**Hand-over after the visit: free-standing rope balancer, 80 kg**

The customer assembles pumps. Fitters lift housings, each with a lifting ring, from floor pallets to test benches. Two people do it now, and backs are suffering. They want a rope balancer: a lift assist that carries the load on a rope while one person steers it by hand. Other plants have asked too; plan on 120 a year.

**What it must do**
- Carry 80 kg anywhere from 0.7 to 2.7 m from its own centre. Benches stand all round, so it serves the full circle.
- Take the hook from the floor to 1.7 m, at 25 m/min or faster.
- Need no more than 30 N of hand force to move a full load sideways.
- Stay where it is left, loaded or empty.
- Hold the load if power fails, and let the operator stop it from where his hand is.
- Last at 40 lifts an hour, two shifts, indoors.

**Where it stands**
- A floor bay 1.5 m square. The floor has heating pipes, so no drilling. It is up to 5 mm per metre out of level.
- Lamps hang at 2.9 m. People walk underneath and need 1.9 m clear.
- Parked, nothing may stand out more than 1.8 m from its centre, because of the truck aisle.
- Their forklift moves it between bays: 1,000 kg at most.
- Each bay has a 230 V, 10 A single-phase socket. Compressed air ends at the hall wall; every new drop costs them about €1,200.

**Money and our shop**

They will pay about €14,000 installed, including any work on the building. That leaves us roughly €7,000 to build it. We are a steel fabrication and machining shop. At this volume we can't pay for a tool of more than about €1,500 for any one part, and one fitter assembles each machine.

# The design

## What the load does to a machine that can't be bolted down

I size for 3.0 m, which leaves a margin over 2.7 m. Handle and hook add about 4 kg, so the rope carries 84 × 9.81, about 825 N.

- Shoulder: 825 × 3.0 = 2.5 kN m, plus 51 kg of links centred near 1.6 m (0.8 kN m), makes 3.3 kN m.
- Elbow: 825 × 1.5, plus the outer link's weight, makes 1.4 kN m.
- A snagged hook could pull much harder, so the rope force needs a mechanical limit below the tipping load.
- 40 lifts × 16 h × 250 days is 160,000 slews a year. The shoulder needs endurance, not just strength.

## Choosing the layout

| Question | Option | Verdict |
|---|---|---|
| Span | Rigid jib with trolley | Stands out 2.7 m when parked; limit 1.8 m |
| | **Two links folding about upright pivots** | Parks within about 1.6 m |
| Lift | Air cylinder, rope reeved 2:1 | 1,650 N at 5 bar needs only a 65 mm bore, but each bay needs a €1,200 air drop |
| | **Electric servo winch** | Uses the socket that is there |
| Winch place | At the tip | About 12 kg more to push, and some 120 N off the tipping load |
| | **On the head, above the column** | The rope must then cross the elbow |
| Base | 900 mm square | Equal stability at 2.7 m needs about 1,100 kg in base and column alone |
| | **1,300 mm square** | About 655 kg does it, before ballast |

The links swing level, so gravity doesn't drive them and they need no motors. That also serves the price.

## Keeping it upright

The base is a 25 mm plate on six foot blocks, with three solid 60 × 100 runners: about 328 + 65 + 150 = 543 kg. It tips about feet 590 mm from the centre. Base and column give 655 × 9.81 × 0.59 = 3.8 kN m. The overhanging links, less the head, take 0.2. Without ballast it would tip at 3.6 / (3.0 − 0.59) = 1,490 N in the rope, 1.8 times rated.

The drum sits on a friction hub that slips at 75 N m. On a 60 mm radius that is 1,250 N, so tipping would keep a factor of only 1.2. A friction hub can stray by that much, so the plate carries 150 kg of ballast: four sawn bars, 600 × 200 × 40 mm, stacked in pairs on both sides of the column. Four M12 screws hold them, in the threads that the base is first lifted by. The forks run underneath, and the hook's nearest circle passes outside the bars. They add 150 × 9.81 × 0.59 = 0.87 kN m: (3.6 + 0.87) / 2.41 = 1,855 N, a factor of 1.5.

The runners leave fork pockets 470 mm wide between the foot blocks. M24 feet level the machine, and sockets reach them from above through the plate.

## Column, shoulder and links

The column is 150 square tube, 10 mm wall, 1,765 mm long. With 80 mm less, the raised hook would hang at 1.86 m, 4 cm too low for the people underneath. A hollow spindle on top carries two opposed taper roller bearings, a 32014 below and a 30212 above, 121 mm over their backs: 3.3 / 0.121 = 27 kN each. At the lower 70 mm seat the spindle sees 3.3 × 10⁶ / 33,400 = 100 MPa, reversed at every slew, which I estimate at 1.4 times under the fillet's endurance limit.

The inner link is 100 × 60 × 8 tube, the outer 60 × 60 × 6. The inner sees about 2.7 × 10⁶ / 51,500 = 52 MPa at its root, so stiffness matters more than strength. Two 30208 bearings, 92 mm over their backs, carry the elbow: 1.4 / 0.092 = 15 kN each.

## Getting the rope past the elbow

One 80 mm pulley on the elbow's axis would turn the loaded arm with 825 × 0.04 = 33 N m, a constant 22 N at the hook, and would lose the rope when the arm folds the other way. Instead the rope passes between two pulleys on a carrier that turns and slides on the elbow pin. Their rims are 1 mm apart, so the 4 mm rope can't escape. A roller runs on a cam fixed to the outer link, which lets the working pulley give way by the rope that the wrap takes up. The hook keeps nearly its height, and the load has little reason to fold the arm.

## Staying put, yet easy to push

A bronze pad presses on each pivot (friction 0.12, greased).
- Shoulder: 1,225 N × 0.12 × 0.0295 m = 4.3 N m, and about 4 more from bearings and seal. A lean of 1 mm/m asks 3.3.
- Elbow: 2,730 N × 0.12 × 0.034 m = 11 N m, and about 3 more. It is stronger because the carrier drags on its slip disc and pulls the elbow back after folding, by an estimated 12 N m.

That drag is too high: the carrier must run on rolling bearings instead of disc and block, which costs more, a trial must show 2 N m or less, and the elbow's brake must be eased so that the elbow holds 11. That leaves 9 for sag and lean, which tilt the loaded elbow by an estimated 6 mm/m and ask 825 × 1.5 × 0.006, about 7 N m. At 2.7 m the hand's lever about the elbow is 0.65 m, and the shoulder, which turns half as far, adds 4 N m, so (11 + 2 + 4) / 0.65 = 26 N without tilt. Pushing against the tilt adds up to 7 N m: 24 / 0.65 = 37 N, still a miss. Stiffer links and column must therefore bring the tilt down to about 2 mm/m; their sections are yet to be worked out.

## Winch and grip

| Need at the drum | Given |
|---|---|
| 825 × 0.06 = 49.5 N m | 2.4 × 35 × 0.85 = 71 N m |
| 25 m/min | 3,000 / 35 × π × 0.12 = 32 m/min |
| Hold without power | Spring brake, 4 × 35 = 140 N m; the hub slips first |

The 10 kN rope has a factor of 12. Except where rope and guide pin pass, the chamber wall stands 2.3 mm off the drum's crests, so slack rope can't cross one there. A guide follows the groove and works two limit switches.

The grip slides 4 mm each way as the speed command. Its springs hold it central with 12 N and ask about 16 N at full travel. The stop button sits on the handle's panel.

## Pieces at 120 a year

| Pieces | Material | Process and what it asks |
|---|---|---|
| Base plate, runners, blocks | S235 | Laser, saw, weld; tapped after welding |
| Ballast bars | S235 | Sawn from flat bar, drilled |
| Column, links, cheeks | S355; gussets and tip frame S235 | Stock tube and plate, welded in jigs |
| Hub, barrel | S355 | Turned; seats ground after welding |
| Spindle, elbow pin, cam | 42CrMo4 | Turned; cam track milled |
| Drum, brake ring, elbow cup | C45 | Turned |
| Winch housing, junction box | Aluminium 6061 | Milled from block |
| Pulleys, rope guide, grip | Acetal | Turned or milled |
| Rear box, handle shells | DC01 | Laser and press brake |
| Heat sink | Aluminium 6063 | Sawn extrusion; its section needs a die |
| Cabinet cover | ABS | Vacuum-formed: draft, one cheap tool |

An injection mould for the cabinet cover would exceed the tool limit. Motor, reducer, slip hub, driver, bearings, hook, load cell and switches are bought.

## Leads

Mains rises through column and spindle to a rotary connector, so the arm slews endlessly. The handle's lead runs under the inner link, loops at the elbow, passes through the outer link and coils round the rope. A slip ring lets the handle swivel.

## Assembly and service

Base, column, ballast and spindle come first, then head, inner link, outer link and elbow carrier. The winch is built on the bench and lowered between the cheeks. The rope is threaded from tip to drum, and its end stop swaged last. One plugged hole in the winch cover shows the rope's anchor; the other reaches the drum's screw. Brake screws, grease plugs and feet are reached from outside.

## Check against the brief

| Target | Verdict |
|---|---|
| 80 kg, 0.7 to 2.7 m, full circle | Met: about 0.57 to 3.0 m, endless |
| Floor to 1.7 m | Met outside the base: 1.96 m at the hook's saddle. **Missed over the base's corners:** out to 0.92 m, the hook lands on the plate, 175 mm up. Open until the buyer says whether pallets can keep clear of them |
| 25 m/min | Met: 32 |
| 30 N | **Missed from about 1.7 m out.** Folding takes up to (14 + 12 + 7) / 1.5 = 22 N; pushing along the arm, which turns the shoulder too, takes over 30 N within about 110° of straight. It needs the easier elbow and stiffer links and column |
| Stays put | **Missed at the loaded elbow**, otherwise to be tested: elbow holds 14 N m against 12 of drag, up to 16 if disc and block run dry, plus about 7 from sag and lean. Eased to 11 N m, with 2 of drag, it has 9 left for those 7 |
| Power failure, stop at hand | Spring brake, two-channel stop; to be tested |
| Two shifts | To be tested; spindle factor 1.4. The lives of rope, bearings and welds aren't shown, and must be worked out first |
| 1.5 m bay, no drilling | Met: 1.3 m |
| 5 mm/m floor | Met: 8 mm over the feet's diagonal; they screw in 11 mm and out further |
| 2.9 m lamps, 1.9 m clear | Lamps: met, top at 2,626 mm. Headroom: met under the links, where the lead's loop hangs at about 2.2 m, and at the raised hook, 1.94 m, of which a floor rising 5 mm/m takes 14 mm at 2.7 m and the empty arm's sag less than 25, which leaves over 1.90 m |
| Parked within 1.8 m | Met: about 1.6 m |
| 1,000 kg, forklift | Met: the pieces add up to about 945 kg, 150 of them ballast |
| 230 V, 10 A | Met: 800 W, 6 A |
| Tool limit, one fitter | Not costed: the cabinet cover needs a forming tool, the heat sink an extrusion die; heavy groups go on by hoist. Both tools need quotes within €1,500 before release |
| €7,000 | Not costed; no air drop, undriven links and stock tube serve it. A priced parts list with shop hours has to show it |

Trade-offs I accept:
- The slender links let the tip sag an estimated 24 to 25 mm under load. The tilt that comes with it I don't accept: it helps to miss the 30 N.
- The empty handle leans about 13° before the elbow follows, about 11° once the elbow is eased.
- 0.1 mm of wear costs the elbow pad 11% of its force, about 15% once it is eased.
- The last 56 mm of rope stroke are useful only over a pit; on a level floor the slack-rope switch ends them.

For the buyer: the model below still lacks the easier elbow and the stiffer links and column. We won't release it until all are drawn in, brake and stop have passed their tests, and a trial elbow both holds its place and moves within your 30 N.

design.py (build123d, millimetres) builds the pieces and their assembly, and ends with product, the parts list, where each made piece names the folder of its shop programs. Its other words: bodies: what moves as one, the first standing still; joins: how the copies of a body hold; joints: a tree, each at 0 in the pose drawn; stops: copies that meet at the end of a range; couples: gears, screws, belts and cables; followers: pushed along until they touch; springs: their two ends; cables: drawn only; order: each copy with the way it comes from, and how far; show: about six seconds of the product at work; carries: the load of its use; yearly: how many are made in a year; spec: the ratings, loads, sizes and flows of such a product; drives: what moves each axis; tools: tool points with their payload; unit: two parts of one bought reducer or screw. Part 1 of 5:

FILE: design.py
"""Rope balancer, 80 kg: a servo winch on a column, whose rope runs along two hand-swung links to a handle and a hook."""

import math

from build123d import *


# ---------------------------------------------------------------- axes and pose
INNER_L, OUTER_L = 1500, 1500  # shoulder to elbow, elbow to the rope's fall
SHOULDER_ANGLE, ELBOW_ANGLE, HOOK_ANGLE = -63.5, -69.5, 144
STROKE, RISE = 2000, 510
PAYLOAD = 80
ROPE_D, LEAD_D = 4, 6
PITCH = {3: 0.5, 4: 0.7, 5: 0.8, 6: 1, 8: 1.25, 10: 1.5, 12: 1.75, 16: 2, 20: 2.5, 24: 3}  # ISO metric coarse
CLEAR = {3: 3.4, 4: 4.5, 5: 5.5, 6: 6.6, 8: 9, 10: 11, 12: 13.5, 16: 17.5, 20: 22}
SUNK = 2.24  # an ISO 10642 head, in thread diameters
LEAD_IN = 0.5
EDGE_BREAK = 0.5  # on cut edges and open holes that a hand meets, where the piece isn't tumbled
SLIP = 0.02  # off a shaft that a bearing's standing ring slides on
TIGHT = 0.015  # k5: the load on the shoulder's inner rings goes round with the arm
COAT = 0.1  # room for paint between two faces
SNUG = 0.02  # N7: under a bearing's outer ring

# ---------------------------------------------------------------- base and column
BASE_W, BASE_T, BASE_Z = 1300, 25, 150
BLOCK_W, BLOCK_H, BLOCK_R = 120, 100, 6
FOOT_AT = [(i * (BASE_W - BLOCK_W) / 2, j * (BASE_W - BLOCK_W) / 2) for j in (-1, 1) for i in (-1, 0, 1)]
FOOT_M, FOOT_THREAD_L, FOOT_RELIEF_D, FOOT_KEY_HOLE = 24, 45, 25, 55
TOW_Z, TOW_M, TOW_DEPTH = 32, 12, 20  # for a towing eye
LIFTING_PITCH, LIFTING_M = (620, 480), 12  # for the eyes that the base is lifted by, then for the ballast's screws
BALLAST_W, BALLAST_L, BALLAST_T = 200, 600, 40  # two bars, one on the other, on each side of the column
RUNNER_W, RUNNER_L = 60, BASE_W - 2 * BLOCK_W  # from each front block to the one behind it
FLANGE_W, FLANGE_T, FLANGE_R, FLANGE_VENT = 400, 20, 15, 100
BOLT_PITCH, JACK_PITCH, JACK_M = 320, 230, 12
COLUMN_W, COLUMN_WALL, COLUMN_R, COLUMN_L = 150, 10, 15, 1765
FLANGE_Z = BASE_Z + BASE_T
COLUMN_Z = FLANGE_Z + FLANGE_T
ISOLATOR_Z, ISOLATOR_PITCH, MAINS_HOLE, COLUMN_EARTH = 1100, 150, 20, (35, 100)  # up the column's back
CROWN_D, CROWN_T, CROWN_BORE, CROWN_EDGE = 240, 24, 70, 2
SPINDLE_Z = COLUMN_Z + COLUMN_L + CROWN_T

# ---------------------------------------------------------------- shoulder, heights from the crown plate
TAPER_70 = dict(bore=70, od=110, width=25, cone=25, cup=19, roller=9.5, rollers=26, angle=16.17, lean=14.67, apex=-163.8, reach=181.5)  # 32014
TAPER_60 = dict(bore=60, od=110, width=23.75, cone=22, cup=19, roller=11.8, rollers=19, angle=14.93, lean=13.13, apex=-170.2, reach=187.2)  # 30212
TAPER_40 = dict(bore=40, od=80, width=19.75, cone=18, cup=16, roller=9.4, rollers=17, angle=13.86, lean=11.99, apex=-131, reach=144.4)  # 30208
SPINDLE_FLANGE_D, SPINDLE_FLANGE_T, SPINDLE_PCD, SPINDLE_SCREWS, SPINDLE_PILOT = 150, 14, 120, 8, 12
SPINDLE_LAND_D, SPINDLE_ABUTMENT_D, SPINDLE_WAIST_D = 90, 80, 59
SPINDLE_LOW, SPINDLE_HIGH, SPINDLE_TOP = 33, 154, 168  # the backs of the two inner rings, and the end
SPINDLE_BORE, SPINDLE_NECK = 20, 30
SUPPLY_D, SUPPLY_WALL, SUPPLY_L, SUPPLY_IN = 10, 1, 168, 25
SUPPLY_SEAT_D, SUPPLY_WAY_D = 9.9, 8.5
HUB_D, HUB_L, HUB_GAP, HUB_WAIST = 140, 160, 17, 98
HUB_SEATS = (SPINDLE_LOW + TAPER_70["width"] - HUB_GAP, HUB_GAP + HUB_L - SPINDLE_HIGH + TAPER_60["width"])
HUB_BRAKE_Z, HUB_BRAKE_R = 77, 64
CAP_D, CAP_T, CAP_PCD, CAP_HOLE = 136, 3, 124, 12
CAP_AT = [(CAP_PCD / 2 * math.cos(math.radians(a)), CAP_PCD / 2 * math.sin(math.radians(a))) for a in (30, 150, 210, 330)]
HEAD_Z = SPINDLE_Z + HUB_GAP

# ---------------------------------------------------------------- friction brake, alike on both pivots
BRAKE_W, BRAKE_H, BRAKE_T, BRAKE_R, BRAKE_PITCH = 46, 36, 15, 3, 34
BRAKE_BORE, BRAKE_POCKET, BRAKE_NOTCH = 20.5, 9, 40
PAD_D, PAD_SUNK, PAD_HOLLOW, THRUST_PIECE_T = 20.3, 3, 0.5, 3
DISCS, DISC_T, DISCS_H = 6, 1.1, 7.7  # in series, 9.3 high when free
ELBOW_DISCS_H = 7.05  # the same discs nested in pairs, 7.95 high when free: the elbow's brake also holds the carrier's drag

# ---------------------------------------------------------------- cheeks, x from the shoulder's axis, heights from HEAD_Z
CHEEK_T, HEAD_W = 10, 130  # HEAD_W: between the cheeks
CHEEK_OUTLINE = [(-70, 0, 8), (185, 0, 80), (440, 126, 130), (440, 614, 50), (245, 614, 12), (245, 212, 60), (60, 172, 300), (-70, 160, 8)]  # x, height, radius
CHEEK_EYE, CHEEK_EYE_D = (60, 148), 18  # the head is slung by it
CHEEK_TIES, CHEEK_TIE_D = [(90, 20), (152, 70), (-46, 16)], 8

# ---------------------------------------------------------------- inner link and elbow
INNER_Z, INNER_W, INNER_H, INNER_WALL, INNER_R = 2491, 60, 100, 8, 12
ROOT_X, ROOT_BAR, ROOT_M, ROOT_THREAD_L = 405, 35, 16, 32
ROOT_L, ROOT_LEAD_IN = HEAD_W - 2 * COAT, 2
ROOT_ZS = [INNER_Z + s * (INNER_H + ROOT_BAR) / 2 for s in (-1, 1)]
ROOT_PLATE_W, ROOT_PLATE_H = 100, 150
INNER_X0, INNER_X1 = ROOT_X - ROOT_BAR / 2, INNER_L - 44
CLIP_XS, CLIP_OFFSET, CLIP_GRIP = (620, 935, 1250), 11, 2.6
BUFFER_X, BUFFER_D, BUFFER_H = 1267, 25, 20
BARREL_D, BARREL_L, BARREL_WAIST, BARREL_BRAKE_R = 100, 114, 70, 44
GREASE_Z, GREASE_ANGLES = BARREL_L / 2 + 45, (-22, 22)  # two plugs above the brake block
BARREL_SPAN = 92  # over the backs of the two inner rings
BARREL_SEAT = (BARREL_L - BARREL_SPAN) / 2 + TAPER_40["width"]
FORK_T, FORK_GAP, FORK_R = 12, 118, 50
FORK_LOW, FORK_HIGH = INNER_Z - FORK_GAP / 2, INNER_Z + FORK_GAP / 2  # the plates' inner faces
FORK_NECK, FORK_LOW_L, FORK_HIGH_L = 215, 305, 400
PIN_HEAD_D, PIN_HEAD_T, PIN_KEEPER_PITCH, PIN_L, PIN_THREAD_L = 74, 5, 56, 135, 28  # it ends clear of the cup's floor, however thin the fork plate is rolled
PIN_COLLAR_D, PIN_STUB_D, PIN_TOP = 18, 12, 33
SLEEVE_D, SLEEVE_L = 60, (FORK_GAP - BARREL_SPAN) / 2
CUP_D, CUP_L, CUP_FLOOR = SLEEVE_D - 0.04, 30, 10.5
BRAKE_RING_D, BRAKE_RING_W, BRAKE_RING_END_D, BRAKE_RING_L = 68, 30, 49, BARREL_SPAN - 2 * TAPER_40["cone"]

# ---------------------------------------------------------------- the disc on the elbow, heights from the upper fork plate
CAM_D, CAM_FOOT_D, CAM_CONE, CAM_H, CAM_FLOOR, CAM_X = 154, 116, 9, 20.5, 8, 7  # CAM_X: its middle, ahead of the pin
TRACK_R, TRACK_AT, TRACK_ENDS = 78, (4, 26), (20, 45)  # two arcs, about a place each side of the link; their corners' radii, ahead and behind
ROLLER_D, ROLLER_W, ROLLER_AT, ROLLER_PIN_D, ROLLER_PIN_L = 19, 11.8, (-24, 36), 10, 24  # RNA22/6
CARRIER_T, SLIP_DISC_T, CARRIER_TRAVEL, CARRIER_RATIO = 12, 1, 25, -0.66
CARRIER_Z = CAM_H + SLIP_DISC_T
SLIDER_W, SLIDER_L, SLIDER_H, SLIDER_R, SLIDER_FLANGE_W, SLIDER_FLANGE_T, SLIDER_PLAY = 24, 18, 6, 4, 34, 3, 0.1
ELBOW_PULLEY_PITCH_D, ELBOW_PULLEY_D, ELBOW_PULLEY_W, ELBOW_PULLEY_SPAN = 80, 88, 16, 89  # 20 rope diameters, the groove 1.5 deep: ISO 4308, group M5
PULLEY_COVER_D, PULLEY_COVER_T = 178, 4  # wider than the cam, to cover both pulleys
AXLE_FLATS, AXLE_COLLAR, AXLE_THREAD_L = 14, 5, 10
PULLEY_LIP, PULLEY_GROOVE_R, PULLEY_GROOVE_FLAT, ELBOW_FLANK, TIP_FLANK = 4, 2.1, 0.2, 22.5, 30
PULLEY_GRIP = 0.08  # the pulleys' bores are this much under their bearings; a circlip keeps them in

# ---------------------------------------------------------------- outer link, x from the elbow
OUTER_W, OUTER_WALL, OUTER_R, OUTER_X1 = 60, 6, 9, 1315
OUTER_Z = FORK_HIGH - OUTER_W / 2
LEAD_HOLE_X, LEAD_HOLE_D = 365, 16
SIDE_T = 6  # gussets, tip band, lid and hangers
BAND_X0, BAND_CREST, BAND_FLARE_X, BAND_FLARE_L, BAND_FLARE = 1255, 1345, 1355, 52, 30
BAND_NOSE_X, BAND_BEND_R, BAND_TOP, BAND_H = 1490, 8, 100, 40  # BAND_TOP: above the tube's underside
BAND_Y = (OUTER_W + SIDE_T) / 2  # middle of the strip, on the tube
BAND_NOSE_R = BAND_Y + BAND_FLARE_L * math.sin(math.radians(BAND_FLARE))
BAND_Z = OUTER_Z - OUTER_W / 2
LID_Z, LID_X0, LID_INSET, LID_TONGUE_X, LID_TONGUE_W = BAND_Z + BAND_TOP, 1445, 3, 1410, 52
LID_CLIP = (-32, -34)  # from the nose's centre
TIP_PULLEY_PITCH_D, TIP_PULLEY_D, TIP_PULLEY_W = 96, 104, 24
TIP_X, TIP_DROP = OUTER_L - TIP_PULLEY_PITCH_D / 2, 54  # the axle, below the lid
TIP_Z = LID_Z - TIP_DROP
HANGER_GAP, HANGER_BACK, HANGER_FRONT, HANGER_R = 29, 38, 66, 22
GUARD_D, GUARD_L, GUARD_GAP, GUARD_ANGLE = 6, 40, 0.6, 35  # the bar that keeps the rope in the tip pulley, above where a slanting rope leaves it
GUARD_AT = tuple(Vector(TIP_PULLEY_D / 2 + GUARD_GAP + GUARD_D / 2, 0).rotate(Axis.Z, GUARD_ANGLE))[:2]
AXLE_D, AXLE_HEAD_D, AXLE_HEAD_T, AXLE_END, AXLE_FLOAT = 12, 18, 3, 3.5, 0.6  # the float takes up plate, weld and paint
SPACER_D, SPACER_BORE, SPACER_L = 16, 12.2, 6

# ---------------------------------------------------------------- winch
DRUM_X, DRUM_Z = 70, 2532
HOUSING_BACK, HOUSING_FRONT, HOUSING_H = -115, 210, 180
HOUSING_W = HEAD_W + CHEEK_T  # from the near cheek's inner face to the far cheek's outer face
COVER_T, COVER_FRONT, TONGUE_X = 8, 130, 173
TONGUE_W, TONGUE_LEAD_IN = HEAD_W - 2 * COAT, 3
CHAMBER_R, CHAMBER_BACK, CHAMBER_FRONT, CHAMBER_H, CHAMBER_DEPTH, POCKET_R = 62.6, 65, 115, 156, 80, 12  # back, front and height: the guide's pocket
CHANNEL_W, CHANNEL_ENDS = 20, [(50, 0), (15, -66)]  # from that pocket to the drum: for the guide's pin, and for the rope
WEB_T, WALL = 12, 12
GALLERY_BACK, GALLERY_H = HOUSING_BACK + WALL, 150
MOUTH_W, MOUTH_H, MOUTH_DEPTH = 90, 150, 85
ROPE_SLOT_W, ROPE_SLOT_H, ROPE_SLOT_AT = 50, 22, 54
WINCH_X, WINCH_ZS = 262, (-63, -36, 36, 63)
COVER_AT = [(x, y) for x in (-100, 119) for y in (-80, 80)]
PLATE_AT = [(-85, -82.5), (-85, 82.5), (82, 82.5)]
SPY_R, SPY_D, SPY_RELIEF_D, SPY_PANEL = 44, 20, 26, 2  # the rope's anchor is inspected through it
PLUG_AT = [(0, SPY_R), (0, 0)]  # and the drum's screw through the middle one
REDUCER_PILOT, REDUCER_PCD, REDUCER_SHAFT, REDUCER_AXIS, REDUCER_NECK, RATIO = 60, 70, 20, 122, 75, 35
MOTOR_W, MOTOR_PILOT, MOTOR_PCD, MOTOR_SHAFT = 80, 70, 90, 19  # 80 mm servo flange
MOTOR_NM, MOTOR_RPM, EFFICIENCY, SLIP_NM = 2.4, 3000, 0.85, 75
DRUM_PITCH_D, DRUM_D, DRUM_L, DRUM_GAP, DRUM_CHAMFER = 120, 120.6, 65, 5, 2.5
GROOVE_LEAD, GROOVE_ROOT_W, GROOVE_ANGLE = 6, 2.3, 60  # the rope bears on root and flanks
SLIP_HUB_D, SLIP_HUB_L, SLIP_HUB_FLANGE, SLIP_BUSH_D, SLIP_HUB_M, SLIP_NUT_H, LINING_T = 68, 52, 8, 44, 35, 19, 3
DRUM_RECESS_D, DRUM_WEB, DRUM_BORE_D = 70, 10, SLIP_BUSH_D + 0.05
DRUM_WEB_Z = DRUM_L - SLIP_HUB_FLANGE - LINING_T - DRUM_WEB
KEY_W, KEY_SUNK, KEY_TOP = 6, 3.5, REDUCER_SHAFT / 2 + 2.8
ANCHOR_Z, ANCHOR_R, ANCHOR_W, ANCHOR_POCKET, DEAD_TURNS = 4.5, 45, 5, 14, 3  # the rope's tail curves into the drum's face, to a swaged stop
ANCHOR_X, STOP_D, STOP_L = DRUM_PITCH_D / 2 - ANCHOR_R, 9, 10
ANCHOR_SCREW_AT = (20, -38)
WOUND = DEAD_TURNS + (STROKE - RISE) / (math.pi * DRUM_PITCH_D)
GUIDE_X, GUIDE_W, GUIDE_L, GUIDE_LOW, GUIDE_HIGH = 87, 18, 40, -66, 72
ROD_D, ROD_PITCH, ROD_L, ROD_IN, GUIDE_EYE_D, FOLLOWER_IN = 10, 60, 80, 5, 7, 11.5
ROD_PLAY, ROD_SEAT, GUIDE_BORE, GUIDE_R, FOLLOWER_HOLE = 0.1, 3.5, 10.1, 6, 2.95
GUIDE_SLOT_L = GUIDE_BORE + 1  # for the upper rod: warm acetal grows more than the housing
DRUM_FACE = COVER_T + DRUM_GAP  # from the housing's near side
GUIDE_AT = [DRUM_FACE + ANCHOR_Z + GROOVE_LEAD * (turns + 0.25) for turns in (DEAD_TURNS, WOUND, WOUND + RISE / (math.pi * DRUM_PITCH_D))]
TARGET_Z, SWITCH_REACH = -4, 6.5  # a limit switch answers when the target's middle comes this near to its own; screwing it in or out sets that
OVERRUN, SWITCH_GAP, TARGET_H = 0.5, 0.8, 4  # the encoder ends the stroke; the switches answer 30 of rope further on
LIMIT_AT = [round(GUIDE_AT[0] + TARGET_Z - SWITCH_REACH - OVERRUN), round(GUIDE_AT[2] + TARGET_Z + SWITCH_REACH + OVERRUN)]
LIMIT_FACE, LIMIT_L = TARGET_H + SWITCH_GAP - GUIDE_LOW, 40
MOUTH_X = HOUSING_FRONT - MOUTH_DEPTH
SLACK_SIZE, SLACK_AT, SLACK_PIVOT_Y = (18, 45, 28), (-55, 76), -45  # the slack-rope switch on the mouth's back wall: its size, its top near corner
SLACK_SCREWS, SLACK_WAY, SLACK_WAY_D = [(-32, 86), (-16, 86)], (5, 98), 8
SLACK_ROD_X, SLACK_ROD_D, SLACK_ROD_L = 165, 4, 44
WAY_D, WAY_Y = 20, 45  # the cables' way through housing and heat sink, from the head's middle
WAY_BOTTOM_X, WAY_BACK_Z = -80, -32
WAY_SLOT_L, WAY_SLOT_Z = 44, -24  # at the back it is a slot, which passes a plug beside the other cables

# ---------------------------------------------------------------- electrics on the head
JUNCTION_L, JUNCTION_W, JUNCTION_H, JUNCTION_R, JUNCTION_FLOOR, JUNCTION_Y = 80, 118, 50, 6, 8, 7
JUNCTION_AT = [(-25, -32), (25, -32)]
JUNCTION_EARTH = (22, 30)
JUNCTION_POCKET = (68, 74, 22)  # length, width, and its middle from the shoulder's axis
SINK_W, SINK_DEEP, SINK_L, SINK_BASE, SINK_Z = 200, 63, 212, 12, 2520
SINK_RIB, SINK_SIDE, FIN_T, FIN_AT = 26, 6, 3, (6, 19, 69, 82)
SINK_AT = [(y, DRUM_Z - SINK_Z + z) for y in (-WAY_Y, WAY_Y) for z in (-60, 60)]
DRIVER_Y, DRIVER_W, DRIVER_H, DRIVER_DEEP, DRIVER_PITCH = -38, 110, 150, 58, (90, 164)
RESISTOR_Y, RESISTOR_PITCH = 77, 140
SINK_EARTH, REAR_EARTH_Z = (WAY_Y, -78), 60
REAR_DEEP, REAR_H, REAR_T, REAR_BEND_R, REAR_SCREW_PITCH = 97, 200, 1.5, 1.5, 150
CABINET_X, CABINET_Z, CABINET_W, CABINET_H, CABINET_R = 148, 2412, 266, 404, 36
POST_L, CABINET_GAP, PLATE_T = 120, 0.5, 6  # the cover stands on its posts, clear of the plate
CABINET_TOP, CABINET_WALL, CABINET_DRAFT, CABINET_EDGE_R = 2.3, 2.1, 3, 12  # as the sheet thins over its tool
CABINET_DEEP = POST_L + CABINET_TOP
POST_AT = [(-86, -160), (86, -160), (0, 176)]  # from the cabinet's middle, like all on its plate
PLATE_FOOT_Z = 2303
WINDOW = (-62, 103, 126, 126)  # middle, width, height
CONTROL_AT, CONTROL_SIZE, BOARD_T, BOARD_MARGIN = (56, 100), (90, 120), 1.6, 5
PSU_AT, PSU_PITCH = (62, -62), (62, 74)
FILTER_AT, FILTER_PITCH = (20, -158), 76
SOCKET_AT, GROMMET_AT, EARTH_AT = (50, 15), (9, -30), (-50, -150)
CONTROL_PLUGS = {"supply": (27, 52), "handle": (1, 52), "brake": (-27, 52), "down": (-38, 38), "up": (-38, 22), "slack": (-38, 7), "driver": (-38, -24)}  # x forward, y down
BOARD_LIFT, LUG_T = 10, 0.8

# ---------------------------------------------------------------- handle, its panel toward +x
BOX_Z, BOX_H, BOX_T, BOX_BEND_R = 1711, 64, 2, 2
BOX_W, BOX_BACK, BOX_PANEL, BOX_VISOR, BOX_CHIN = 150, -80, 50, 72, 52
BOX_TOP = BOX_Z + BOX_H
CHASSIS_W, CHASSIS_H = 145, 61
PILLAR_AT = [(x, y) for x in (-20, -66) for y in (-60, 60)]
STOP_AT, BUTTON_AT, LAMP_AT, ROCKER_AT, ROCKER_CUT = (-46, 32), (3, 21), (3, 45), (42, 35), (22, 28.5)  # across, above the underside
SIDE_PLUG_Z, SIDE_PLUG_D = 38, 20
HANDLE_BOARD_AT, HANDLE_BOARD_SIZE = (-52, 0), (44, 100)
HANDLE_PLUGS = {"stop": (17, -33), "hand": (17, -21), "lead": (17, -4), "cell": (17, 14), "grip": (17, 25), "panel": (0, 44)}
TRAY_D, TRAY_T, TRAY_GAP, TRAY_BOSS, TRAY_SEAT, BUSH_D = 146, 8, 3, 2, 6, 16
TRAY_Z = BOX_TOP + TRAY_GAP
TRAY_CLIP_R = 49
BELL_D, BELL_H, BELL_NECK_D, BELL_TOP, BELL_PCD, BELL_SINK = 80, 32, 34, 64, 62, 10
BELL_BORE, BELL_BORE_H, CAPSULE_D, CAPSULE_Z, CAPSULE_L, BELL_ROOF = 34, 24, 22, 26, 18, 51
BELL_SOCKET_X, BELL_POCKET_W, BELL_WAY_X, BELL_WAY_D, BELL_LOCK_Z = -28, 17, -11.5, 6, 38
STEM_D, STEM_BORE, STEM_TIP_D, STEM_TOP, STEM_TIP_Z, STEM_THREAD_Z = 12, 5, 10, 37.5, 34.5, 18  # from the box's ceiling
STEM_COLLAR_D, STEM_COLLAR_H, STEM_FLANGE_D, STEM_FLANGE_T, STEM_PCD = 20, 4.7, 44, 5, 32
STEM_HOLE = STEM_COLLAR_D + 0.5
STEM_BOSS_D, STEM_BOSS_L, STEM_WAY_Z, STEM_WAY_D, STUD_L = 18, 19, -11, 4.5, 11
CELL_D, CELL_L = 26, 30
CELL_Z = BOX_TOP - BOX_T - STEM_BOSS_L - CELL_L
RING_D, RING_T, RING_PCD = 82, 6, 64
COLLAR_D, COLLAR_H, COLLAR_BORE, COLLAR_DEPTH, COLLAR_LOCK_Z, COLLAR_EDGE = 80, 26, 37, 14, 19, 2
COLLAR_Z = BOX_Z - RING_T - COLLAR_H
SENSOR_D, SENSOR_HOLE, HAND_SENSOR_AT, GRIP_SENSOR_AT = 8, 8.1, (27, 0), (0, 14)
SHAFT_D, SHAFT_IN, COUPLING_BORE = 12, 16, 17.4
STEADY_BORE, STEADY_END_D, STEADY_TOP_D, STEADY_SEAT_D, STEADY_IN, STEADY_OVER = 13, 16.9, 16, 15.95, 15, 3  # the tube that the grip slides on
GRIP_BUSH, GRIP_WASHER, GRIP_BORE = (23, 20, 15), (24, 17, 1), 22.95  # outside, bore, length
GRIP_D, GRIP_L, GRIP_FLANGE_D, GRIP_FLANGE_T, GRIP_TRAVEL = 35, 120, 57, 7, 4
GRIP_Z = COLLAR_Z + COLLAR_DEPTH - GRIP_TRAVEL - GRIP_L
GRIP_SPRING = dict(wire=1.4, outer=20.6, active_coils=6, free_length=44, fitted_length=31)
GRIP_POCKET_D, GRIP_POCKET_DEPTH = 25, GRIP_SPRING["fitted_length"] + GRIP_WASHER[2] - GRIP_TRAVEL
MAGNET_D, MAGNET_BORE, MAGNET_T, MAGNET_SEAT_D, MAGNET_LIP_D, MAGNET_LIP = 30, 22, 3, 30.1, 29.4, 1  # it snaps in behind the lip
COUPLING_D, COUPLING_TAIL_D, COUPLING_L, COUPLING_TAPER = 46, 38, 32, 12
COUPLING_Z = GRIP_Z - GRIP_TRAVEL - COUPLING_L
COUPLING_PINS = ((24, 6), (7, 4))  # height, diameter: the shaft's pin, the hook's pin
SHAFT_L = CELL_Z - (COUPLING_Z + COUPLING_L - SHAFT_IN)
STEADY_Z = COUPLING_Z + COUPLING_L - STEADY_IN
HOOK_DROP = 81  # from the coupling to the hook's saddle
COIL_R = 60
COIL_ZS = (2473, 2391, 2314, 2241, 2175, 2117, 2065, 2020, 1979, 1946, 1917, 1891, 1868, 1848, 1832, 1818, 1807, 1799)  # its own weight opens the upper turns

UP = (Align.CENTER, Align.CENTER, Align.MIN)
DOWN = (Align.CENTER, Align.CENTER, Align.MAX)


# ================================================================ helpers
def grid(x, y=None):
    """The four corners of a hole pattern."""
    return [(i * x / 2, j * (y or x) / 2) for i in (-1, 1) for j in (-1, 1)]


def ring_of(pcd, count, start=0):
    return [(pcd / 2 * math.cos(a), pcd / 2 * math.sin(a)) for a in (math.radians(start + 360 * k / count) for k in range(count))]


def shifted(points, by):
    return [(x + by[0], y + by[1]) for x, y in points]


def facing(x, y, z, way):
    """A place whose z points along way."""
    return Plane(origin=(x, y, z), z_dir=way).location


def tap_drill(d):
    return round(d - PITCH[d], 1)


def spun(*corners):
    """The solid that an outline of (radius, z) sweeps about z."""
    return Solid.revolve(Face(Wire.make_polygon([(r, 0, z) for r, z in corners])), 360, Axis.Z)


def drilled(d, depth):
    """A blind hole down from the origin, with the drill's point."""
    return spun((0, 0), (d / 2, 0), (d / 2, -depth), (0, -depth - 0.3 * d))


def tapped(d, depth):
    """A blind tapped hole down from the origin; the drill goes three pitches deeper."""
    core, floor = tap_drill(d) / 2, depth + 3 * PITCH[d]
    return spun((0, 0), (d / 2, 0), (d / 2, -depth), (core, -depth), (core, -floor), (0, -floor - 0.6 * core))


def countersunk(d, through):
    """The hole for an ISO 10642 screw, down from the origin."""
    head, hole = SUNK * d / 2, CLEAR[d] / 2
    return spun((0, 0), (head, 0), (hole, hole - head), (hole, -through), (0, -through))


def eased(d, through):
    """A hole through a plate, up from the origin, with both its mouths broken."""
    r, mouth = d / 2, d / 2 + EDGE_BREAK
    return spun((0, 0), (mouth, 0), (r, EDGE_BREAK), (r, through - EDGE_BREAK), (mouth, through), (0, through))


def outline(corners):
    """A face from corners (x, y) or (x, y, radius)."""
    with BuildSketch() as flat:
        with BuildLine():
            Polyline(*[c[:2] for c in corners], close=True)
        make_face()
        for x, y, r in (c for c in corners if len(c) > 2):
            fillet(flat.vertices().sort_by_distance((x, y, 0))[0], r)
    face = flat.sketch.face()
    return face if face.normal_at().Z > 0 else -face


def turned(corners):
    """A turned piece from its half section, corners (radius, z) or (radius, z, fillet)."""
    with BuildPart() as piece:
        revolve(Plane.XZ * outline(corners), Axis.Z)
    return piece.part


def stud(d, shoulder, way):
    """Corners of a threaded end that stands STUD_L from a shoulder, from its tip: chamfer, thread, relief."""
    r, core, tip = d / 2, d / 2 - 0.75 * PITCH[d], shoulder + way * STUD_L
    return [(r - 1, tip), (r, tip - way), (r, shoulder + 3 * way), (core, shoulder + 3 * way), (core, shoulder)]


def make_ring(outer, bore, height):
    with BuildPart() as ring:
        Cylinder(outer / 2, height, align=UP)
        Hole(bore / 2)
    return ring.part


def box_section(width, height, wall, radius):
    with BuildSketch() as section:
        RectangleRounded(width, height, radius)
        RectangleRounded(width - 2 * wall, height - 2 * wall, radius - wall, mode=Mode.SUBTRACT)
    return section.sketch


# ================================================================ base and column
def make_base_plate():
    with BuildPart() as plate:
        with BuildSketch():
            RectangleRounded(BASE_W, BASE_W, 5)
            with Locations(*FOOT_AT):
                Circle(FOOT_KEY_HOLE / 2, mode=Mode.SUBTRACT)  # a socket wrench levels the feet from above
        extrude(amount=BASE_T)
        chamfer(plate.edges().filter_by(Plane.XY), EDGE_BREAK)
        with Locations(*grid(BOLT_PITCH)):
            add(eased(20, BASE_T), mode=Mode.SUBTRACT)
        with Locations(*grid(*LIFTING_PITCH)):
            add(eased(LIFTING_M, BASE_T), mode=Mode.SUBTRACT)
    return plate.part


def make_runner():
    with BuildPart() as runner:
        Box(RUNNER_W, RUNNER_L, BLOCK_H, align=UP)
    return runner.part


def make_ballast_bar():
    with BuildPart() as bar:
        Box(BALLAST_W, BALLAST_L, BALLAST_T, align=UP)
        chamfer(bar.edges(), EDGE_BREAK)
        with Locations((0, -LIFTING_PITCH[1] / 2), (0, LIFTING_PITCH[1] / 2)):
            Hole(CLEAR[LIFTING_M] / 2)
    return bar.part


def make_foot_block():
    with BuildPart() as block:
        with BuildSketch():
            RectangleRounded(BLOCK_W, BLOCK_W, BLOCK_R)
        extrude(amount=BLOCK_H)
        chamfer(block.edges().group_by(Axis.Z)[0], EDGE_BREAK)
        Hole(FOOT_M / 2)
        with Locations((0, 0, BLOCK_H)):
            add(drilled(FOOT_RELIEF_D, BLOCK_H - FOOT_THREAD_L), mode=Mode.SUBTRACT)
        with Locations(facing(0, -BLOCK_W / 2, TOW_Z, (0, -1, 0))):
            add(tapped(TOW_M, TOW_DEPTH), mode=Mode.SUBTRACT)
    return block.part


def make_foot_flange():
    with BuildPart() as flange:
        with BuildSketch():
            RectangleRounded(FLANGE_W, FLANGE_W, FLANGE_R)
            Circle(FLANGE_VENT / 2, mode=Mode.SUBTRACT)
        extrude(amount=FLANGE_T)
        chamfer(flange.edges().filter_by(Plane.XY), EDGE_BREAK)
        with Locations(*grid(BOLT_PITCH)):
            Hole(CLEAR[20] / 2)
        with Locations(*grid(JACK_PITCH, BOLT_PITCH)):
            Hole(JACK_M / 2)  # jack screws set the column plumb
    return flange.part


def make_column_tube():
    with BuildPart() as tube:
        extrude(box_section(COLUMN_W, COLUMN_W, COLUMN_WALL, COLUMN_R), COLUMN_L)
        for (x, rise), d in (((0, 0), MAINS_HOLE), ((0, -ISOLATOR_PITCH / 2), 6), ((0, ISOLATOR_PITCH / 2), 6), (COLUMN_EARTH, 5)):
            with Locations(facing(x, COLUMN_W / 2, ISOLATOR_Z + rise, (0, 1, 0))):
                Cylinder(d / 2, COLUMN_WALL, align=DOWN, mode=Mode.SUBTRACT)
    return tube.part


def make_crown_plate():
    with BuildPart() as plate:
        Cylinder(CROWN_D / 2, CROWN_T, align=UP)
        chamfer(plate.edges().filter_by(GeomType.CIRCLE), EDGE_BREAK)
        Hole(CROWN_BORE / 2)
        chamfer(plate.edges().filter_by(GeomType.CIRCLE).group_by(SortBy.RADIUS)[0], CROWN_EDGE)
        with Locations(*ring_of(SPINDLE_PCD, SPINDLE_SCREWS)):
            Hole(10 / 2)
    return plate.part


# ================================================================ shoulder
SPINDLE_LOWER = [(CROWN_BORE / 2 - SLIP - 1, -SPINDLE_PILOT), (CROWN_BORE / 2 - SLIP, 1 - SPINDLE_PILOT), (CROWN_BORE / 2 - SLIP, 0), (SPINDLE_FLANGE_D / 2, 0)]
_low, _high, _nut = (TAPER_70["bore"] + TIGHT) / 2, (TAPER_60["bore"] + TIGHT) / 2, TAPER_60["bore"] / 2
SPINDLE_WAIST = [(_low, SPINDLE_LOW + 26), (SPINDLE_WAIST_D / 2, SPINDLE_LOW + 42, 20), (SPINDLE_WAIST_D / 2, SPINDLE_HIGH - 27), (_high, SPINDLE_HIGH - 24)]
SPINDLE_UPPER = [
    (SPINDLE_FLANGE_D / 2, SPINDLE_FLANGE_T - 1), (SPINDLE_FLANGE_D / 2 - 1, SPINDLE_FLANGE_T), (SPINDLE_LAND_D / 2, SPINDLE_FLANGE_T, 1),
    (SPINDLE_LAND_D / 2, SPINDLE_LOW - 4), (SPINDLE_LAND_D / 2 - 1, SPINDLE_LOW - 2), (SPINDLE_ABUTMENT_D / 2, SPINDLE_LOW - 2),
    (SPINDLE_ABUTMENT_D / 2, SPINDLE_LOW), (_low, SPINDLE_LOW, 1.5), *SPINDLE_WAIST, (_high, SPINDLE_HIGH - 5), (_nut, SPINDLE_HIGH - 4),
    (_nut, SPINDLE_TOP - 1.5), (_nut - 1.5, SPINDLE_TOP),
]


def make_spindle():
    """The rated load at full reach bends the lower seat with 100 MPa, reversed at every slew: 1.4 times under the fillet's endurance limit."""
    with BuildPart() as spindle:
        add(turned([(0, -SPINDLE_PILOT), *SPINDLE_LOWER, *SPINDLE_UPPER, (0, SPINDLE_TOP)]))
        with Locations(facing(0, 0, -SPINDLE_PILOT, (0, 0, -1))):
            add(drilled(SPINDLE_BORE, SPINDLE_PILOT + SPINDLE_TOP - SPINDLE_NECK), mode=Mode.SUBTRACT)  # the mains lead rises here
        Hole(SUPPLY_WAY_D / 2)
        with Locations((0, 0, SPINDLE_TOP)):
            Cylinder(SUPPLY_SEAT_D / 2, SUPPLY_IN, align=DOWN, mode=Mode.SUBTRACT)
        with Locations(*[(x, y, SPINDLE_FLANGE_T) for x, y in ring_of(SPINDLE_PCD, SPINDLE_SCREWS)]):
            add(countersunk(10, SPINDLE_FLANGE_T), mode=Mode.SUBTRACT)
    return spindle.part


def make_supply_tube():
    """Nylon: it turns the rotary connector, and bends with 1 N a millimetre to wherever that stands."""
    return make_ring(SUPPLY_D, SUPPLY_D - 2 * SUPPLY_WALL, SUPPLY_L)


def bearing_housing(outer, length, bearing, waist, depths):
    """A tube with a bearing seat in each end."""
    low, high, seat, rim = depths[0], length - depths[1], bearing - SNUG, outer / 2
    return turned([(seat / 2 + 1, 0), (rim - EDGE_BREAK, 0), (rim, EDGE_BREAK), (rim, length - EDGE_BREAK), (rim - EDGE_BREAK, length),
                   (seat / 2 + 1, length), (seat / 2, length - 1), (seat / 2, high), (waist / 2, high), (waist / 2, low), (seat / 2, low), (seat / 2, 1)])


def brake_seat(depth):
    """The notch, the pad's bore and the two tapped holes for a brake block that faces +z, across y."""
    with BuildPart() as seat:
        Box(BRAKE_NOTCH, 100, 20, align=UP)
        Cylinder(BRAKE_BORE / 2, depth, align=DOWN)
        with Locations((0, -BRAKE_PITCH / 2), (0, BRAKE_PITCH / 2)):
            Cylinder(5 / 2, depth, align=DOWN)
    return seat.part


def make_hub():
    with BuildPart() as hub:
        add(bearing_housing(HUB_D, HUB_L, TAPER_60["od"], HUB_WAIST, HUB_SEATS))
        Box(HUB_D, HEAD_W, HUB_L, align=UP, mode=Mode.INTERSECT)  # flats for the cheeks
        with Locations(Location((-HUB_BRAKE_R, 0, HUB_BRAKE_Z), (0, -90, 0))):
            add(brake_seat(25), mode=Mode.SUBTRACT)
        with Locations(*[(x, y, HUB_L) for x, y in CAP_AT]):
            add(tapped(5, 10), mode=Mode.SUBTRACT)
    return hub.part


def make_hub_cap():
    with BuildPart() as cap:
        with BuildSketch():
            Circle(CAP_D / 2)
            Rectangle(CAP_D, HEAD_W - 8, mode=Mode.INTERSECT)
            Circle(CAP_HOLE / 2, mode=Mode.SUBTRACT)
            with Locations(*CAP_AT):
                Circle(CLEAR[5] / 2, mode=Mode.SUBTRACT)
        extrude(amount=CAP_T)
    return cap.part


CHEEK_BOLTS = [(ROOT_X, z - HEAD_Z) for z in ROOT_ZS]
CHEEK_SCREWS = [(WINCH_X, DRUM_Z + z - HEAD_Z) for z in WINCH_ZS]
CHEEK_TAPPED = (WINCH_X, PLATE_FOOT_Z - HEAD_Z)
CHEEK_OPEN = [([CHEEK_EYE], CHEEK_EYE_D), (CHEEK_TIES, CHEEK_TIE_D)]  # no screw's head covers them


def make_cheek():
    with BuildPart() as cheek:
        extrude(outline(CHEEK_OUTLINE), CHEEK_T)
        chamfer(cheek.edges().filter_by(Plane.XY), EDGE_BREAK)
        for spots, d in ((CHEEK_BOLTS, 16.5), (CHEEK_SCREWS, CLEAR[8]), ([CHEEK_TAPPED], 6)):
            with Locations(*spots):
                Hole(d / 2)
        for spots, d in CHEEK_OPEN:
            with Locations(*spots):
                add(eased(d, CHEEK_T), mode=Mode.SUBTRACT)
    return cheek.part


# ================================================================ friction brake
def make_brake_block():
    with BuildPart() as block:
        with BuildSketch():
            RectangleRounded(BRAKE_H, BRAKE_W, BRAKE_R)
        extrude(amount=BRAKE_T)
        Cylinder(BRAKE_BORE / 2, BRAKE_POCKET, align=UP, mode=Mode.SUBTRACT)
        Hole(8 / 2)
        with Locations((0, -BRAKE_PITCH / 2, BRAKE_T), (0, BRAKE_PITCH / 2, BRAKE_T)):
            CounterBoreHole(CLEAR[5] / 2, 9.5 / 2, 5.5)
    return block.part


SHOULDER_PAD_L = HUB_BRAKE_R - PAD_SUNK - SPINDLE_WAIST_D / 2 + PAD_HOLLOW
ELBOW_PAD_L = BARREL_BRAKE_R - PAD_SUNK - BRAKE_RING_D / 2 + PAD_HOLLOW


def plug(length):
    with BuildPart() as piece:
        Cylinder(PAD_D / 2, length, align=UP)
        chamfer(piece.edges().filter_by(GeomType.CIRCLE).sort_by(Axis.Z)[-1], LEAD_IN)
    return piece.part


def pad(length, track_d):
    """Its face is hollowed to the track, whose axis runs along x, so that it needn't wear in."""
    with BuildPart() as piece:
        add(plug(length))
        with Locations(facing(0, 0, PAD_HOLLOW - track_d / 2, (1, 0, 0))):
            Cylinder(track_d / 2, 2 * PAD_D, mode=Mode.SUBTRACT)
    return piece.part


def make_shoulder_pad():
    return pad(SHOULDER_PAD_L, SPINDLE_WAIST_D)


def make_elbow_pad():
    return pad(ELBOW_PAD_L, BRAKE_RING_D)


def make_thrust_piece():
    return plug(THRUST_PIECE_T)


# ================================================================ inner link
def make_inner_tube():
    with BuildPart() as tube:
        extrude(Plane.YZ * box_section(INNER_W, INNER_H, INNER_WALL, INNER_R), INNER_X1 - INNER_X0)
        with Locations((INNER_L - INNER_X0, 0)):
            Cylinder(BARREL_D / 2, INNER_H, mode=Mode.SUBTRACT)  # coped for the barrel
        with Locations(facing(BUFFER_X - INNER_X0, 0, 0, (0, 1, 0))):
            Cylinder(6 / 2, INNER_W, mode=Mode.SUBTRACT)
        with Locations(*[(x - INNER_X0, CLIP_OFFSET, -INNER_H / 2) for x in CLIP_XS]):
            Cylinder(4 / 2, INNER_WALL, align=UP, mode=Mode.SUBTRACT)
    return tube.part


def make_root_bar():
    with BuildPart() as bar:
        Box(ROOT_BAR, ROOT_L, ROOT_BAR)
        chamfer(bar.edges().filter_by(Plane.XZ), ROOT_LEAD_IN)
        with Locations(*[facing(0, s * ROOT_L / 2, 0, (0, s, 0)) for s in (-1, 1)]):
            add(tapped(ROOT_M, ROOT_THREAD_L), mode=Mode.SUBTRACT)
    return bar.part


def make_root_plate():
    with BuildPart() as plate:
        with BuildSketch():
            RectangleRounded(ROOT_PLATE_H, ROOT_PLATE_W, 8)
            Circle(12 / 2, mode=Mode.SUBTRACT)  # vents the tube
        extrude(amount=CHEEK_T)
    return plate.part


GREASE_WAYS = [Vector(1, 0).rotate(Axis.Z, angle) for angle in GREASE_ANGLES]


def make_barrel():
    with BuildPart() as barrel:
        add(bearing_housing(BARREL_D, BARREL_L, TAPER_40["od"], BARREL_WAIST, (BARREL_SEAT, BARREL_SEAT)))
        with Locations(Location((BARREL_BRAKE_R, 0, BARREL_L / 2), (0, 90, 0))):
            add(brake_seat(20), mode=Mode.SUBTRACT)
        with Locations(*[facing(0, 0, GREASE_Z, way) for way in GREASE_WAYS]):
            Cylinder(5 / 2, BARREL_D / 2, align=UP, mode=Mode.SUBTRACT)
    return barrel.part


# ================================================================ elbow
BALL_12 = (12, 28, 8)  # 6001: bore, outside, width
CIRCLIP_16, CIRCLIP_12, CIRCLIP_10 = (15.2, 1), (11.5, 1), (9.6, 1)  # DIN 471: groove diameter, thickness
BORE_CIRCLIP_D, BORE_CIRCLIP_SLOT = 29.4, 1.3  # DIN 472, for a 28 bore
SLIDER_T = SLIDER_H + SLIDER_PLAY + SLIDER_FLANGE_T
PIN_GROOVE_Z, PIN_HEAD_Z = CARRIER_Z + SLIDER_T + SLIDER_PLAY, CAM_FLOOR - PIN_HEAD_T
PIN_D, PIN_HOLE = TAPER_40["bore"] - SLIP, TAPER_40["bore"] + SLIP  # it slides in by hand; the cup's screw clamps all that is on it
_pin, _stub = PIN_D / 2, (PIN_STUB_D - 2 * SLIP) / 2
PIN_SHANK = [(_pin - 1, -PIN_L), (_pin, 2 - PIN_L), (_pin, PIN_HEAD_Z), (PIN_HEAD_D / 2, PIN_HEAD_Z)]
PIN_STUB = [(PIN_HEAD_D / 2, CAM_FLOOR), (PIN_COLLAR_D / 2, CAM_FLOOR, 1), (PIN_COLLAR_D / 2, CARRIER_Z), (_stub, CARRIER_Z), (_stub, PIN_TOP - LEAD_IN), (_stub - LEAD_IN, PIN_TOP)]
KEEPER_AT = [(-PIN_KEEPER_PITCH / 2, 0), (PIN_KEEPER_PITCH / 2, 0)]


def circlip_groove(circlip):
    return make_ring(circlip[0] + 4, circlip[0], circlip[1] + 0.1)


def make_elbow_pin():
    with BuildPart() as pin:
        add(turned([(0, -PIN_L), *PIN_SHANK, *PIN_STUB, (0, PIN_TOP)]))
        with Locations((0, 0, PIN_GROOVE_Z)):
            add(circlip_groove(CIRCLIP_12), mode=Mode.SUBTRACT)
        with Locations(facing(0, 0, -PIN_L, (0, 0, -1))):
            add(tapped(12, PIN_THREAD_L), mode=Mode.SUBTRACT)
        with Locations(*[(x, y, CAM_FLOOR) for x, y in KEEPER_AT]):
            add(countersunk(6, PIN_HEAD_T), mode=Mode.SUBTRACT)
    return pin.part


def make_elbow_sleeve():
    with BuildPart() as sleeve:
        add(make_ring(SLEEVE_D, PIN_HOLE, SLEEVE_L))
        chamfer(sleeve.edges().filter_by(GeomType.CIRCLE).group_by(Axis.Z)[-1], LEAD_IN)
    return sleeve.part


def make_elbow_cup():
    """Slides in the lower fork plate; its screw clamps both inner rings, brake ring and sleeve against the upper plate."""
    with BuildPart() as cup:
        Cylinder(CUP_D / 2, CUP_L, align=UP)
        chamfer(cup.edges().filter_by(GeomType.CIRCLE).sort_by(Axis.Z)[0], EDGE_BREAK)
        with Locations((0, 0, CUP_FLOOR)):
            Cylinder(PIN_HOLE / 2, CUP_L, align=UP, mode=Mode.SUBTRACT)
        chamfer(cup.edges().filter_by(GeomType.CIRCLE).group_by(Axis.Z)[-1], LEAD_IN)
        with Locations(facing(0, 0, 0, (0, 0, -1))):
            add(countersunk(12, CUP_FLOOR), mode=Mode.SUBTRACT)
    return cup.part


BRAKE_RING_END, BRAKE_RING_LEAD_IN = (BRAKE_RING_L - BRAKE_RING_W) / 2, 1.2


def make_brake_ring():
    """The elbow pad's track; its ends are ground to the length that sets the two bearings."""
    with BuildPart() as ring:
        Cylinder(BRAKE_RING_END_D / 2, BRAKE_RING_L, align=UP)
        with Locations((0, 0, BRAKE_RING_END)):
            Cylinder(BRAKE_RING_D / 2, BRAKE_RING_W, align=UP)
        Hole(PIN_HOLE / 2)
        chamfer(ring.edges().filter_by(GeomType.CIRCLE).group_by(SortBy.RADIUS)[0].sort_by(Axis.Z)[-1], BRAKE_RING_LEAD_IN)
    return ring.part


CAM_OUTSIDE = [(CAM_FOOT_D / 2, 0), (CAM_D / 2, CAM_CONE), (CAM_D / 2, CAM_H - LEAD_IN), (CAM_D / 2 - LEAD_IN, CAM_H)]
CAM_RECESS_D = PIN_HEAD_D + 0.5


def cam_window(inset=0):
    with BuildSketch() as window:
        for side, mode in ((1, Mode.ADD), (-1, Mode.INTERSECT)):
            with Locations((TRACK_AT[0] - CAM_X, side * TRACK_AT[1])):
                Circle(TRACK_R - inset, mode=mode)
        for end, radius in zip((-1, 0), TRACK_ENDS):
            fillet(window.vertices().sort_by(Axis.X)[end], radius - inset)
    return window.sketch


def make_elbow_cam():
    """As the arm folds, its wall lets the working pulley give way by as much rope as the wrap takes up: the hook keeps its height, so the load doesn't turn the arm."""
    with BuildPart() as cam:
        add(turned([(0, 0), *CAM_OUTSIDE, (0, CAM_H)]))
        extrude(Plane.XY.offset(CAM_FLOOR) * cam_window(), CAM_H, mode=Mode.SUBTRACT)
        with Locations((-CAM_X, 0, PIN_HEAD_Z)):
            Cylinder(CAM_RECESS_D / 2, CAM_H, align=UP, mode=Mode.SUBTRACT)
            Hole(PIN_HOLE / 2)
            with Locations(*KEEPER_AT):
                Hole(CLEAR[6] / 2)
    return cam.part


ELBOW_AXLES = [(0, -ELBOW_PULLEY_SPAN / 2), (0, ELBOW_PULLEY_SPAN / 2)]
ROLLERS_AT = [(ROLLER_AT[0], -ROLLER_AT[1]), ROLLER_AT]
CARRIER_SLOT_L, ROLLER_SEAT_D = SLIDER_L + 2 * CARRIER_TRAVEL, ROLLER_PIN_D - 0.03


def carrier_blank(thickness, pin_hole):
    with BuildPart() as blank:
        with BuildSketch():
            Circle(CAM_D / 2)
            RectangleRounded(SLIDER_W, CARRIER_SLOT_L, SLIDER_R, mode=Mode.SUBTRACT)
        extrude(amount=thickness)
        with Locations(*ROLLERS_AT):
            Hole(pin_hole / 2)
    return blank.part


def make_pulley_carrier():
    """Turns and slides on the elbow pin. The rope passes between its two pulleys, and presses the roller inside the fold on the cam."""
    with BuildPart() as carrier:
        add(carrier_blank(CARRIER_T, ROLLER_SEAT_D))
        with BuildSketch(Plane.XY.offset(SLIDER_H)):
            RectangleRounded(SLIDER_FLANGE_W, CARRIER_SLOT_L, SLIDER_R)
        extrude(amount=CARRIER_T, mode=Mode.SUBTRACT)
        with Locations(*ELBOW_AXLES):
            Hole(10 / 2)
    return carrier.part


def make_slip_disc():
    """Greased, like the carrier's block: the rope tips the carrier onto it."""
    return carrier_blank(SLIP_DISC_T, ROLLER_PIN_D + 0.2)


SLIDER_STEPS = [(SLIDER_W - SLIDER_PLAY, 0, SLIDER_T), (SLIDER_FLANGE_W - 1, SLIDER_T - SLIDER_FLANGE_T, SLIDER_FLANGE_T)]  # width, from, height


def make_carrier_block():
    """Turns on the pin and slides in the carrier's slot; its flange holds the carrier down."""
    with BuildPart() as block:
        for width, z, height in SLIDER_STEPS:
            with BuildSketch(Plane.XY.offset(z)):
                RectangleRounded(width, SLIDER_L, SLIDER_R)
            extrude(amount=height)
        Hole(PIN_STUB_D / 2)
    return block.part


_axle = (AXLE_D - SLIP) / 2
ELBOW_AXLE_L = AXLE_COLLAR + BALL_12[2] + SPACER_L - 0.2  # short of the cover, whose screw clamps spacer and inner ring
ELBOW_AXLE_STUD = stud(10, 0, -1)
ELBOW_AXLE_JOURNAL = [(_axle, AXLE_COLLAR), (_axle, ELBOW_AXLE_L - LEAD_IN), (_axle - LEAD_IN, ELBOW_AXLE_L)]


def make_elbow_axle():
    with BuildPart() as axle:
        add(turned([(0, -STUD_L), *ELBOW_AXLE_STUD, (_axle, 0), *ELBOW_AXLE_JOURNAL[1:], (0, ELBOW_AXLE_L)]))
        with BuildSketch():
            RegularPolygon(AXLE_FLATS / 2, 6, major_radius=False)
        extrude(amount=AXLE_COLLAR)
        with Locations((0, 0, ELBOW_AXLE_L)):
            add(tapped(6, AXLE_THREAD_L), mode=Mode.SUBTRACT)
    return axle.part


def make_pulley_cover():
    with BuildPart() as cover:
        Cylinder(PULLEY_COVER_D / 2, PULLEY_COVER_T, align=UP)
        with Locations(*ELBOW_AXLES):
            Hole(CLEAR[6] / 2)
    return cover.part

def pulley_groove(pitch_d, outer, width, flank):
    root, middle = (pitch_d - ROPE_D) / 2, width / 2
    foot = PULLEY_GROOVE_FLAT / 2 + PULLEY_GROOVE_R * math.tan(math.radians(45 - flank / 2))
    mouth = foot + (outer / 2 - root) * math.tan(math.radians(flank))
    return [(outer / 2, middle - mouth), (root, middle - foot, PULLEY_GROOVE_R), (root, middle + foot, PULLEY_GROOVE_R), (outer / 2, middle + mouth)]


ELBOW_GROOVE = pulley_groove(ELBOW_PULLEY_PITCH_D, ELBOW_PULLEY_D, ELBOW_PULLEY_W, ELBOW_FLANK)
TIP_GROOVE = pulley_groove(TIP_PULLEY_PITCH_D, TIP_PULLEY_D, TIP_PULLEY_W, TIP_FLANK)
PULLEY_SEAT_R = (BALL_12[1] - PULLEY_GRIP) / 2


def pulley(groove, width):
    """Its ball bearings are pressed in from below, between the lip and a circlip."""
    seat, rim = PULLEY_SEAT_R, groove[0][0]
    with BuildPart() as wheel:
        add(turned([(seat + LEAD_IN, 0), (rim - 1, 0), (rim, 1), *groove, (rim, width - 1), (rim - 1, width), (seat - 2, width),
                    (seat - 2, width - PULLEY_LIP), (seat, width - PULLEY_LIP), (seat, LEAD_IN)]))
        with Locations((0, 0, PULLEY_LIP)):
            Cylinder(BORE_CIRCLIP_D / 2, BORE_CIRCLIP_SLOT, align=DOWN, mode=Mode.SUBTRACT)
    return wheel.part


def make_elbow_pulley():
    return pulley(ELBOW_GROOVE, ELBOW_PULLEY_W)


# ================================================================ outer link
def fork_plate(length, bore):
    """Round about the elbow, tapering to the tube's width."""
    half = OUTER_W / 2
    turn = math.atan2(half, FORK_NECK) + math.acos(FORK_R / math.hypot(FORK_NECK, half))
    x, y = FORK_R * math.cos(turn), FORK_R * math.sin(turn)
    with BuildPart() as plate:
        with BuildSketch():
            with BuildLine():
                Polyline((x, -y), (FORK_NECK, -half), (length, -half), (length, half), (FORK_NECK, half), (x, y))
                ThreePointArc((x, y), (-FORK_R, 0), (x, -y))
            make_face()
        extrude(amount=FORK_T)
        chamfer(plate.edges().filter_by(Plane.XY), EDGE_BREAK)
        Hole(bore / 2)
    return plate.part


def make_upper_fork_plate():
    with BuildPart() as plate:
        add(fork_plate(FORK_HIGH_L, PIN_HOLE))
        with Locations(*KEEPER_AT):
            Hole(6 / 2)
    return plate.part


def make_lower_fork_plate():
    return fork_plate(FORK_LOW_L, SLEEVE_D)


def make_gusset():
    height, span = FORK_GAP + 2 * FORK_T, FORK_HIGH_L - FORK_NECK
    with BuildPart() as gusset:
        extrude(outline([(0, 0, 2), (FORK_LOW_L - FORK_NECK, 0, 10), (span, height - FORK_T - OUTER_W, 10), (span, height, 2), (0, height, 2)]), SIDE_T)
    return gusset.part


def make_outer_tube():
    with BuildPart() as tube:
        extrude(Plane.YZ * box_section(OUTER_W, OUTER_W, OUTER_WALL, OUTER_R), OUTER_X1 - FORK_NECK)
        with Locations((LEAD_HOLE_X - FORK_NECK, 0, -OUTER_W / 2)):
            Cylinder(LEAD_HOLE_D / 2, OUTER_WALL, align=UP, mode=Mode.SUBTRACT)
    return tube.part


BAND_SETBACK = (BAND_BEND_R + SIDE_T / 2) * math.tan(math.radians(BAND_FLARE / 2))  # from a bend's corner to its start


def make_tip_band():
    """One strip: it rises from both sides of the tube, flares, and is rolled round the pulley. x from the nose's centre."""
    along = Vector(1, 0).rotate(Axis.Z, BAND_FLARE)
    tail, knee = Vector(BAND_X0 - BAND_NOSE_X, BAND_Y), Vector(BAND_FLARE_X - BAND_NOSE_X, BAND_Y)
    hip, flare = knee + along * BAND_FLARE_L, BAND_FLARE_L - 2 * BAND_SETBACK
    low = BAND_TOP - BAND_H
    with BuildPart() as band:
        with BuildLine() as middle:
            FilletPolyline(tail, knee, hip, (0, BAND_NOSE_R), radius=BAND_BEND_R + SIDE_T / 2)
            CenterArc((0, 0), BAND_NOSE_R, 90, -90)
        with BuildSketch(Plane.YZ.offset(tail.X)):
            with Locations((BAND_Y, BAND_TOP / 2)):
                Rectangle(SIDE_T, BAND_TOP)
        sweep(path=middle.wire())
        ramp = outline([(tail.X, OUTER_W), (BAND_CREST - BAND_NOSE_X, BAND_TOP), (tail.X, BAND_TOP)])
        extrude(Plane.XZ * ramp, -BAND_NOSE_R, mode=Mode.SUBTRACT)
        throat = outline([(0, 0), (250, 0), (250, low), (flare, low)])
        extrude(Plane(knee + along * BAND_SETBACK, along, along.cross(Vector(0, 0, 1))) * throat, 200, both=True, mode=Mode.SUBTRACT)
        mirror(about=Plane.XZ)
    return band.part


def make_tip_lid():
    r, back, tongue, half = BAND_NOSE_R + SIDE_T / 2 - LID_INSET, LID_X0 - BAND_NOSE_X, LID_TONGUE_X - BAND_NOSE_X, LID_TONGUE_W / 2
    with BuildPart() as lid:
        with BuildSketch():
            with BuildLine():
                Polyline((0, r), (back, r), (tongue, half), (tongue, -half), (back, -r), (0, -r))
                ThreePointArc((0, -r), (r, 0), (0, r))
            make_face()
        extrude(amount=SIDE_T)
        with Locations(LID_CLIP):
            Hole(4 / 2)
    return lid.part


def make_hanger():
    with BuildPart() as hanger:
        with BuildSketch():
            corners = [(-HANGER_BACK, TIP_DROP), (-HANGER_BACK, -HANGER_R, HANGER_R), (HANGER_R, -HANGER_R, 60), (HANGER_FRONT, -8, 12), (HANGER_FRONT, TIP_DROP)]
            add(outline(corners))
        extrude(amount=SIDE_T)
        Hole(AXLE_D / 2)
        with Locations(GUARD_AT):
            Hole(GUARD_D / 2)
    return hanger.part


def make_tip_pulley():
    return pulley(TIP_GROOVE, TIP_PULLEY_W)


AXLE_GRIP = HANGER_GAP + 2 * SIDE_T + AXLE_FLOAT
AXLE_SEAT_D = AXLE_D + 0.05  # tight in the first hanger only
AXLE_OUTLINE = [(AXLE_HEAD_D / 2, -AXLE_HEAD_T), (AXLE_HEAD_D / 2, 0), (AXLE_SEAT_D / 2, 0), (AXLE_SEAT_D / 2, SIDE_T - 1), (_axle, SIDE_T),
                (_axle, AXLE_GRIP + AXLE_END - LEAD_IN), (_axle - LEAD_IN, AXLE_GRIP + AXLE_END)]


def make_pulley_axle():
    with BuildPart() as axle:
        add(turned([(0, -AXLE_HEAD_T), *AXLE_OUTLINE, (0, AXLE_GRIP + AXLE_END)]))
        with Locations((0, 0, AXLE_GRIP)):
            add(circlip_groove(CIRCLIP_12), mode=Mode.SUBTRACT)
    return axle.part
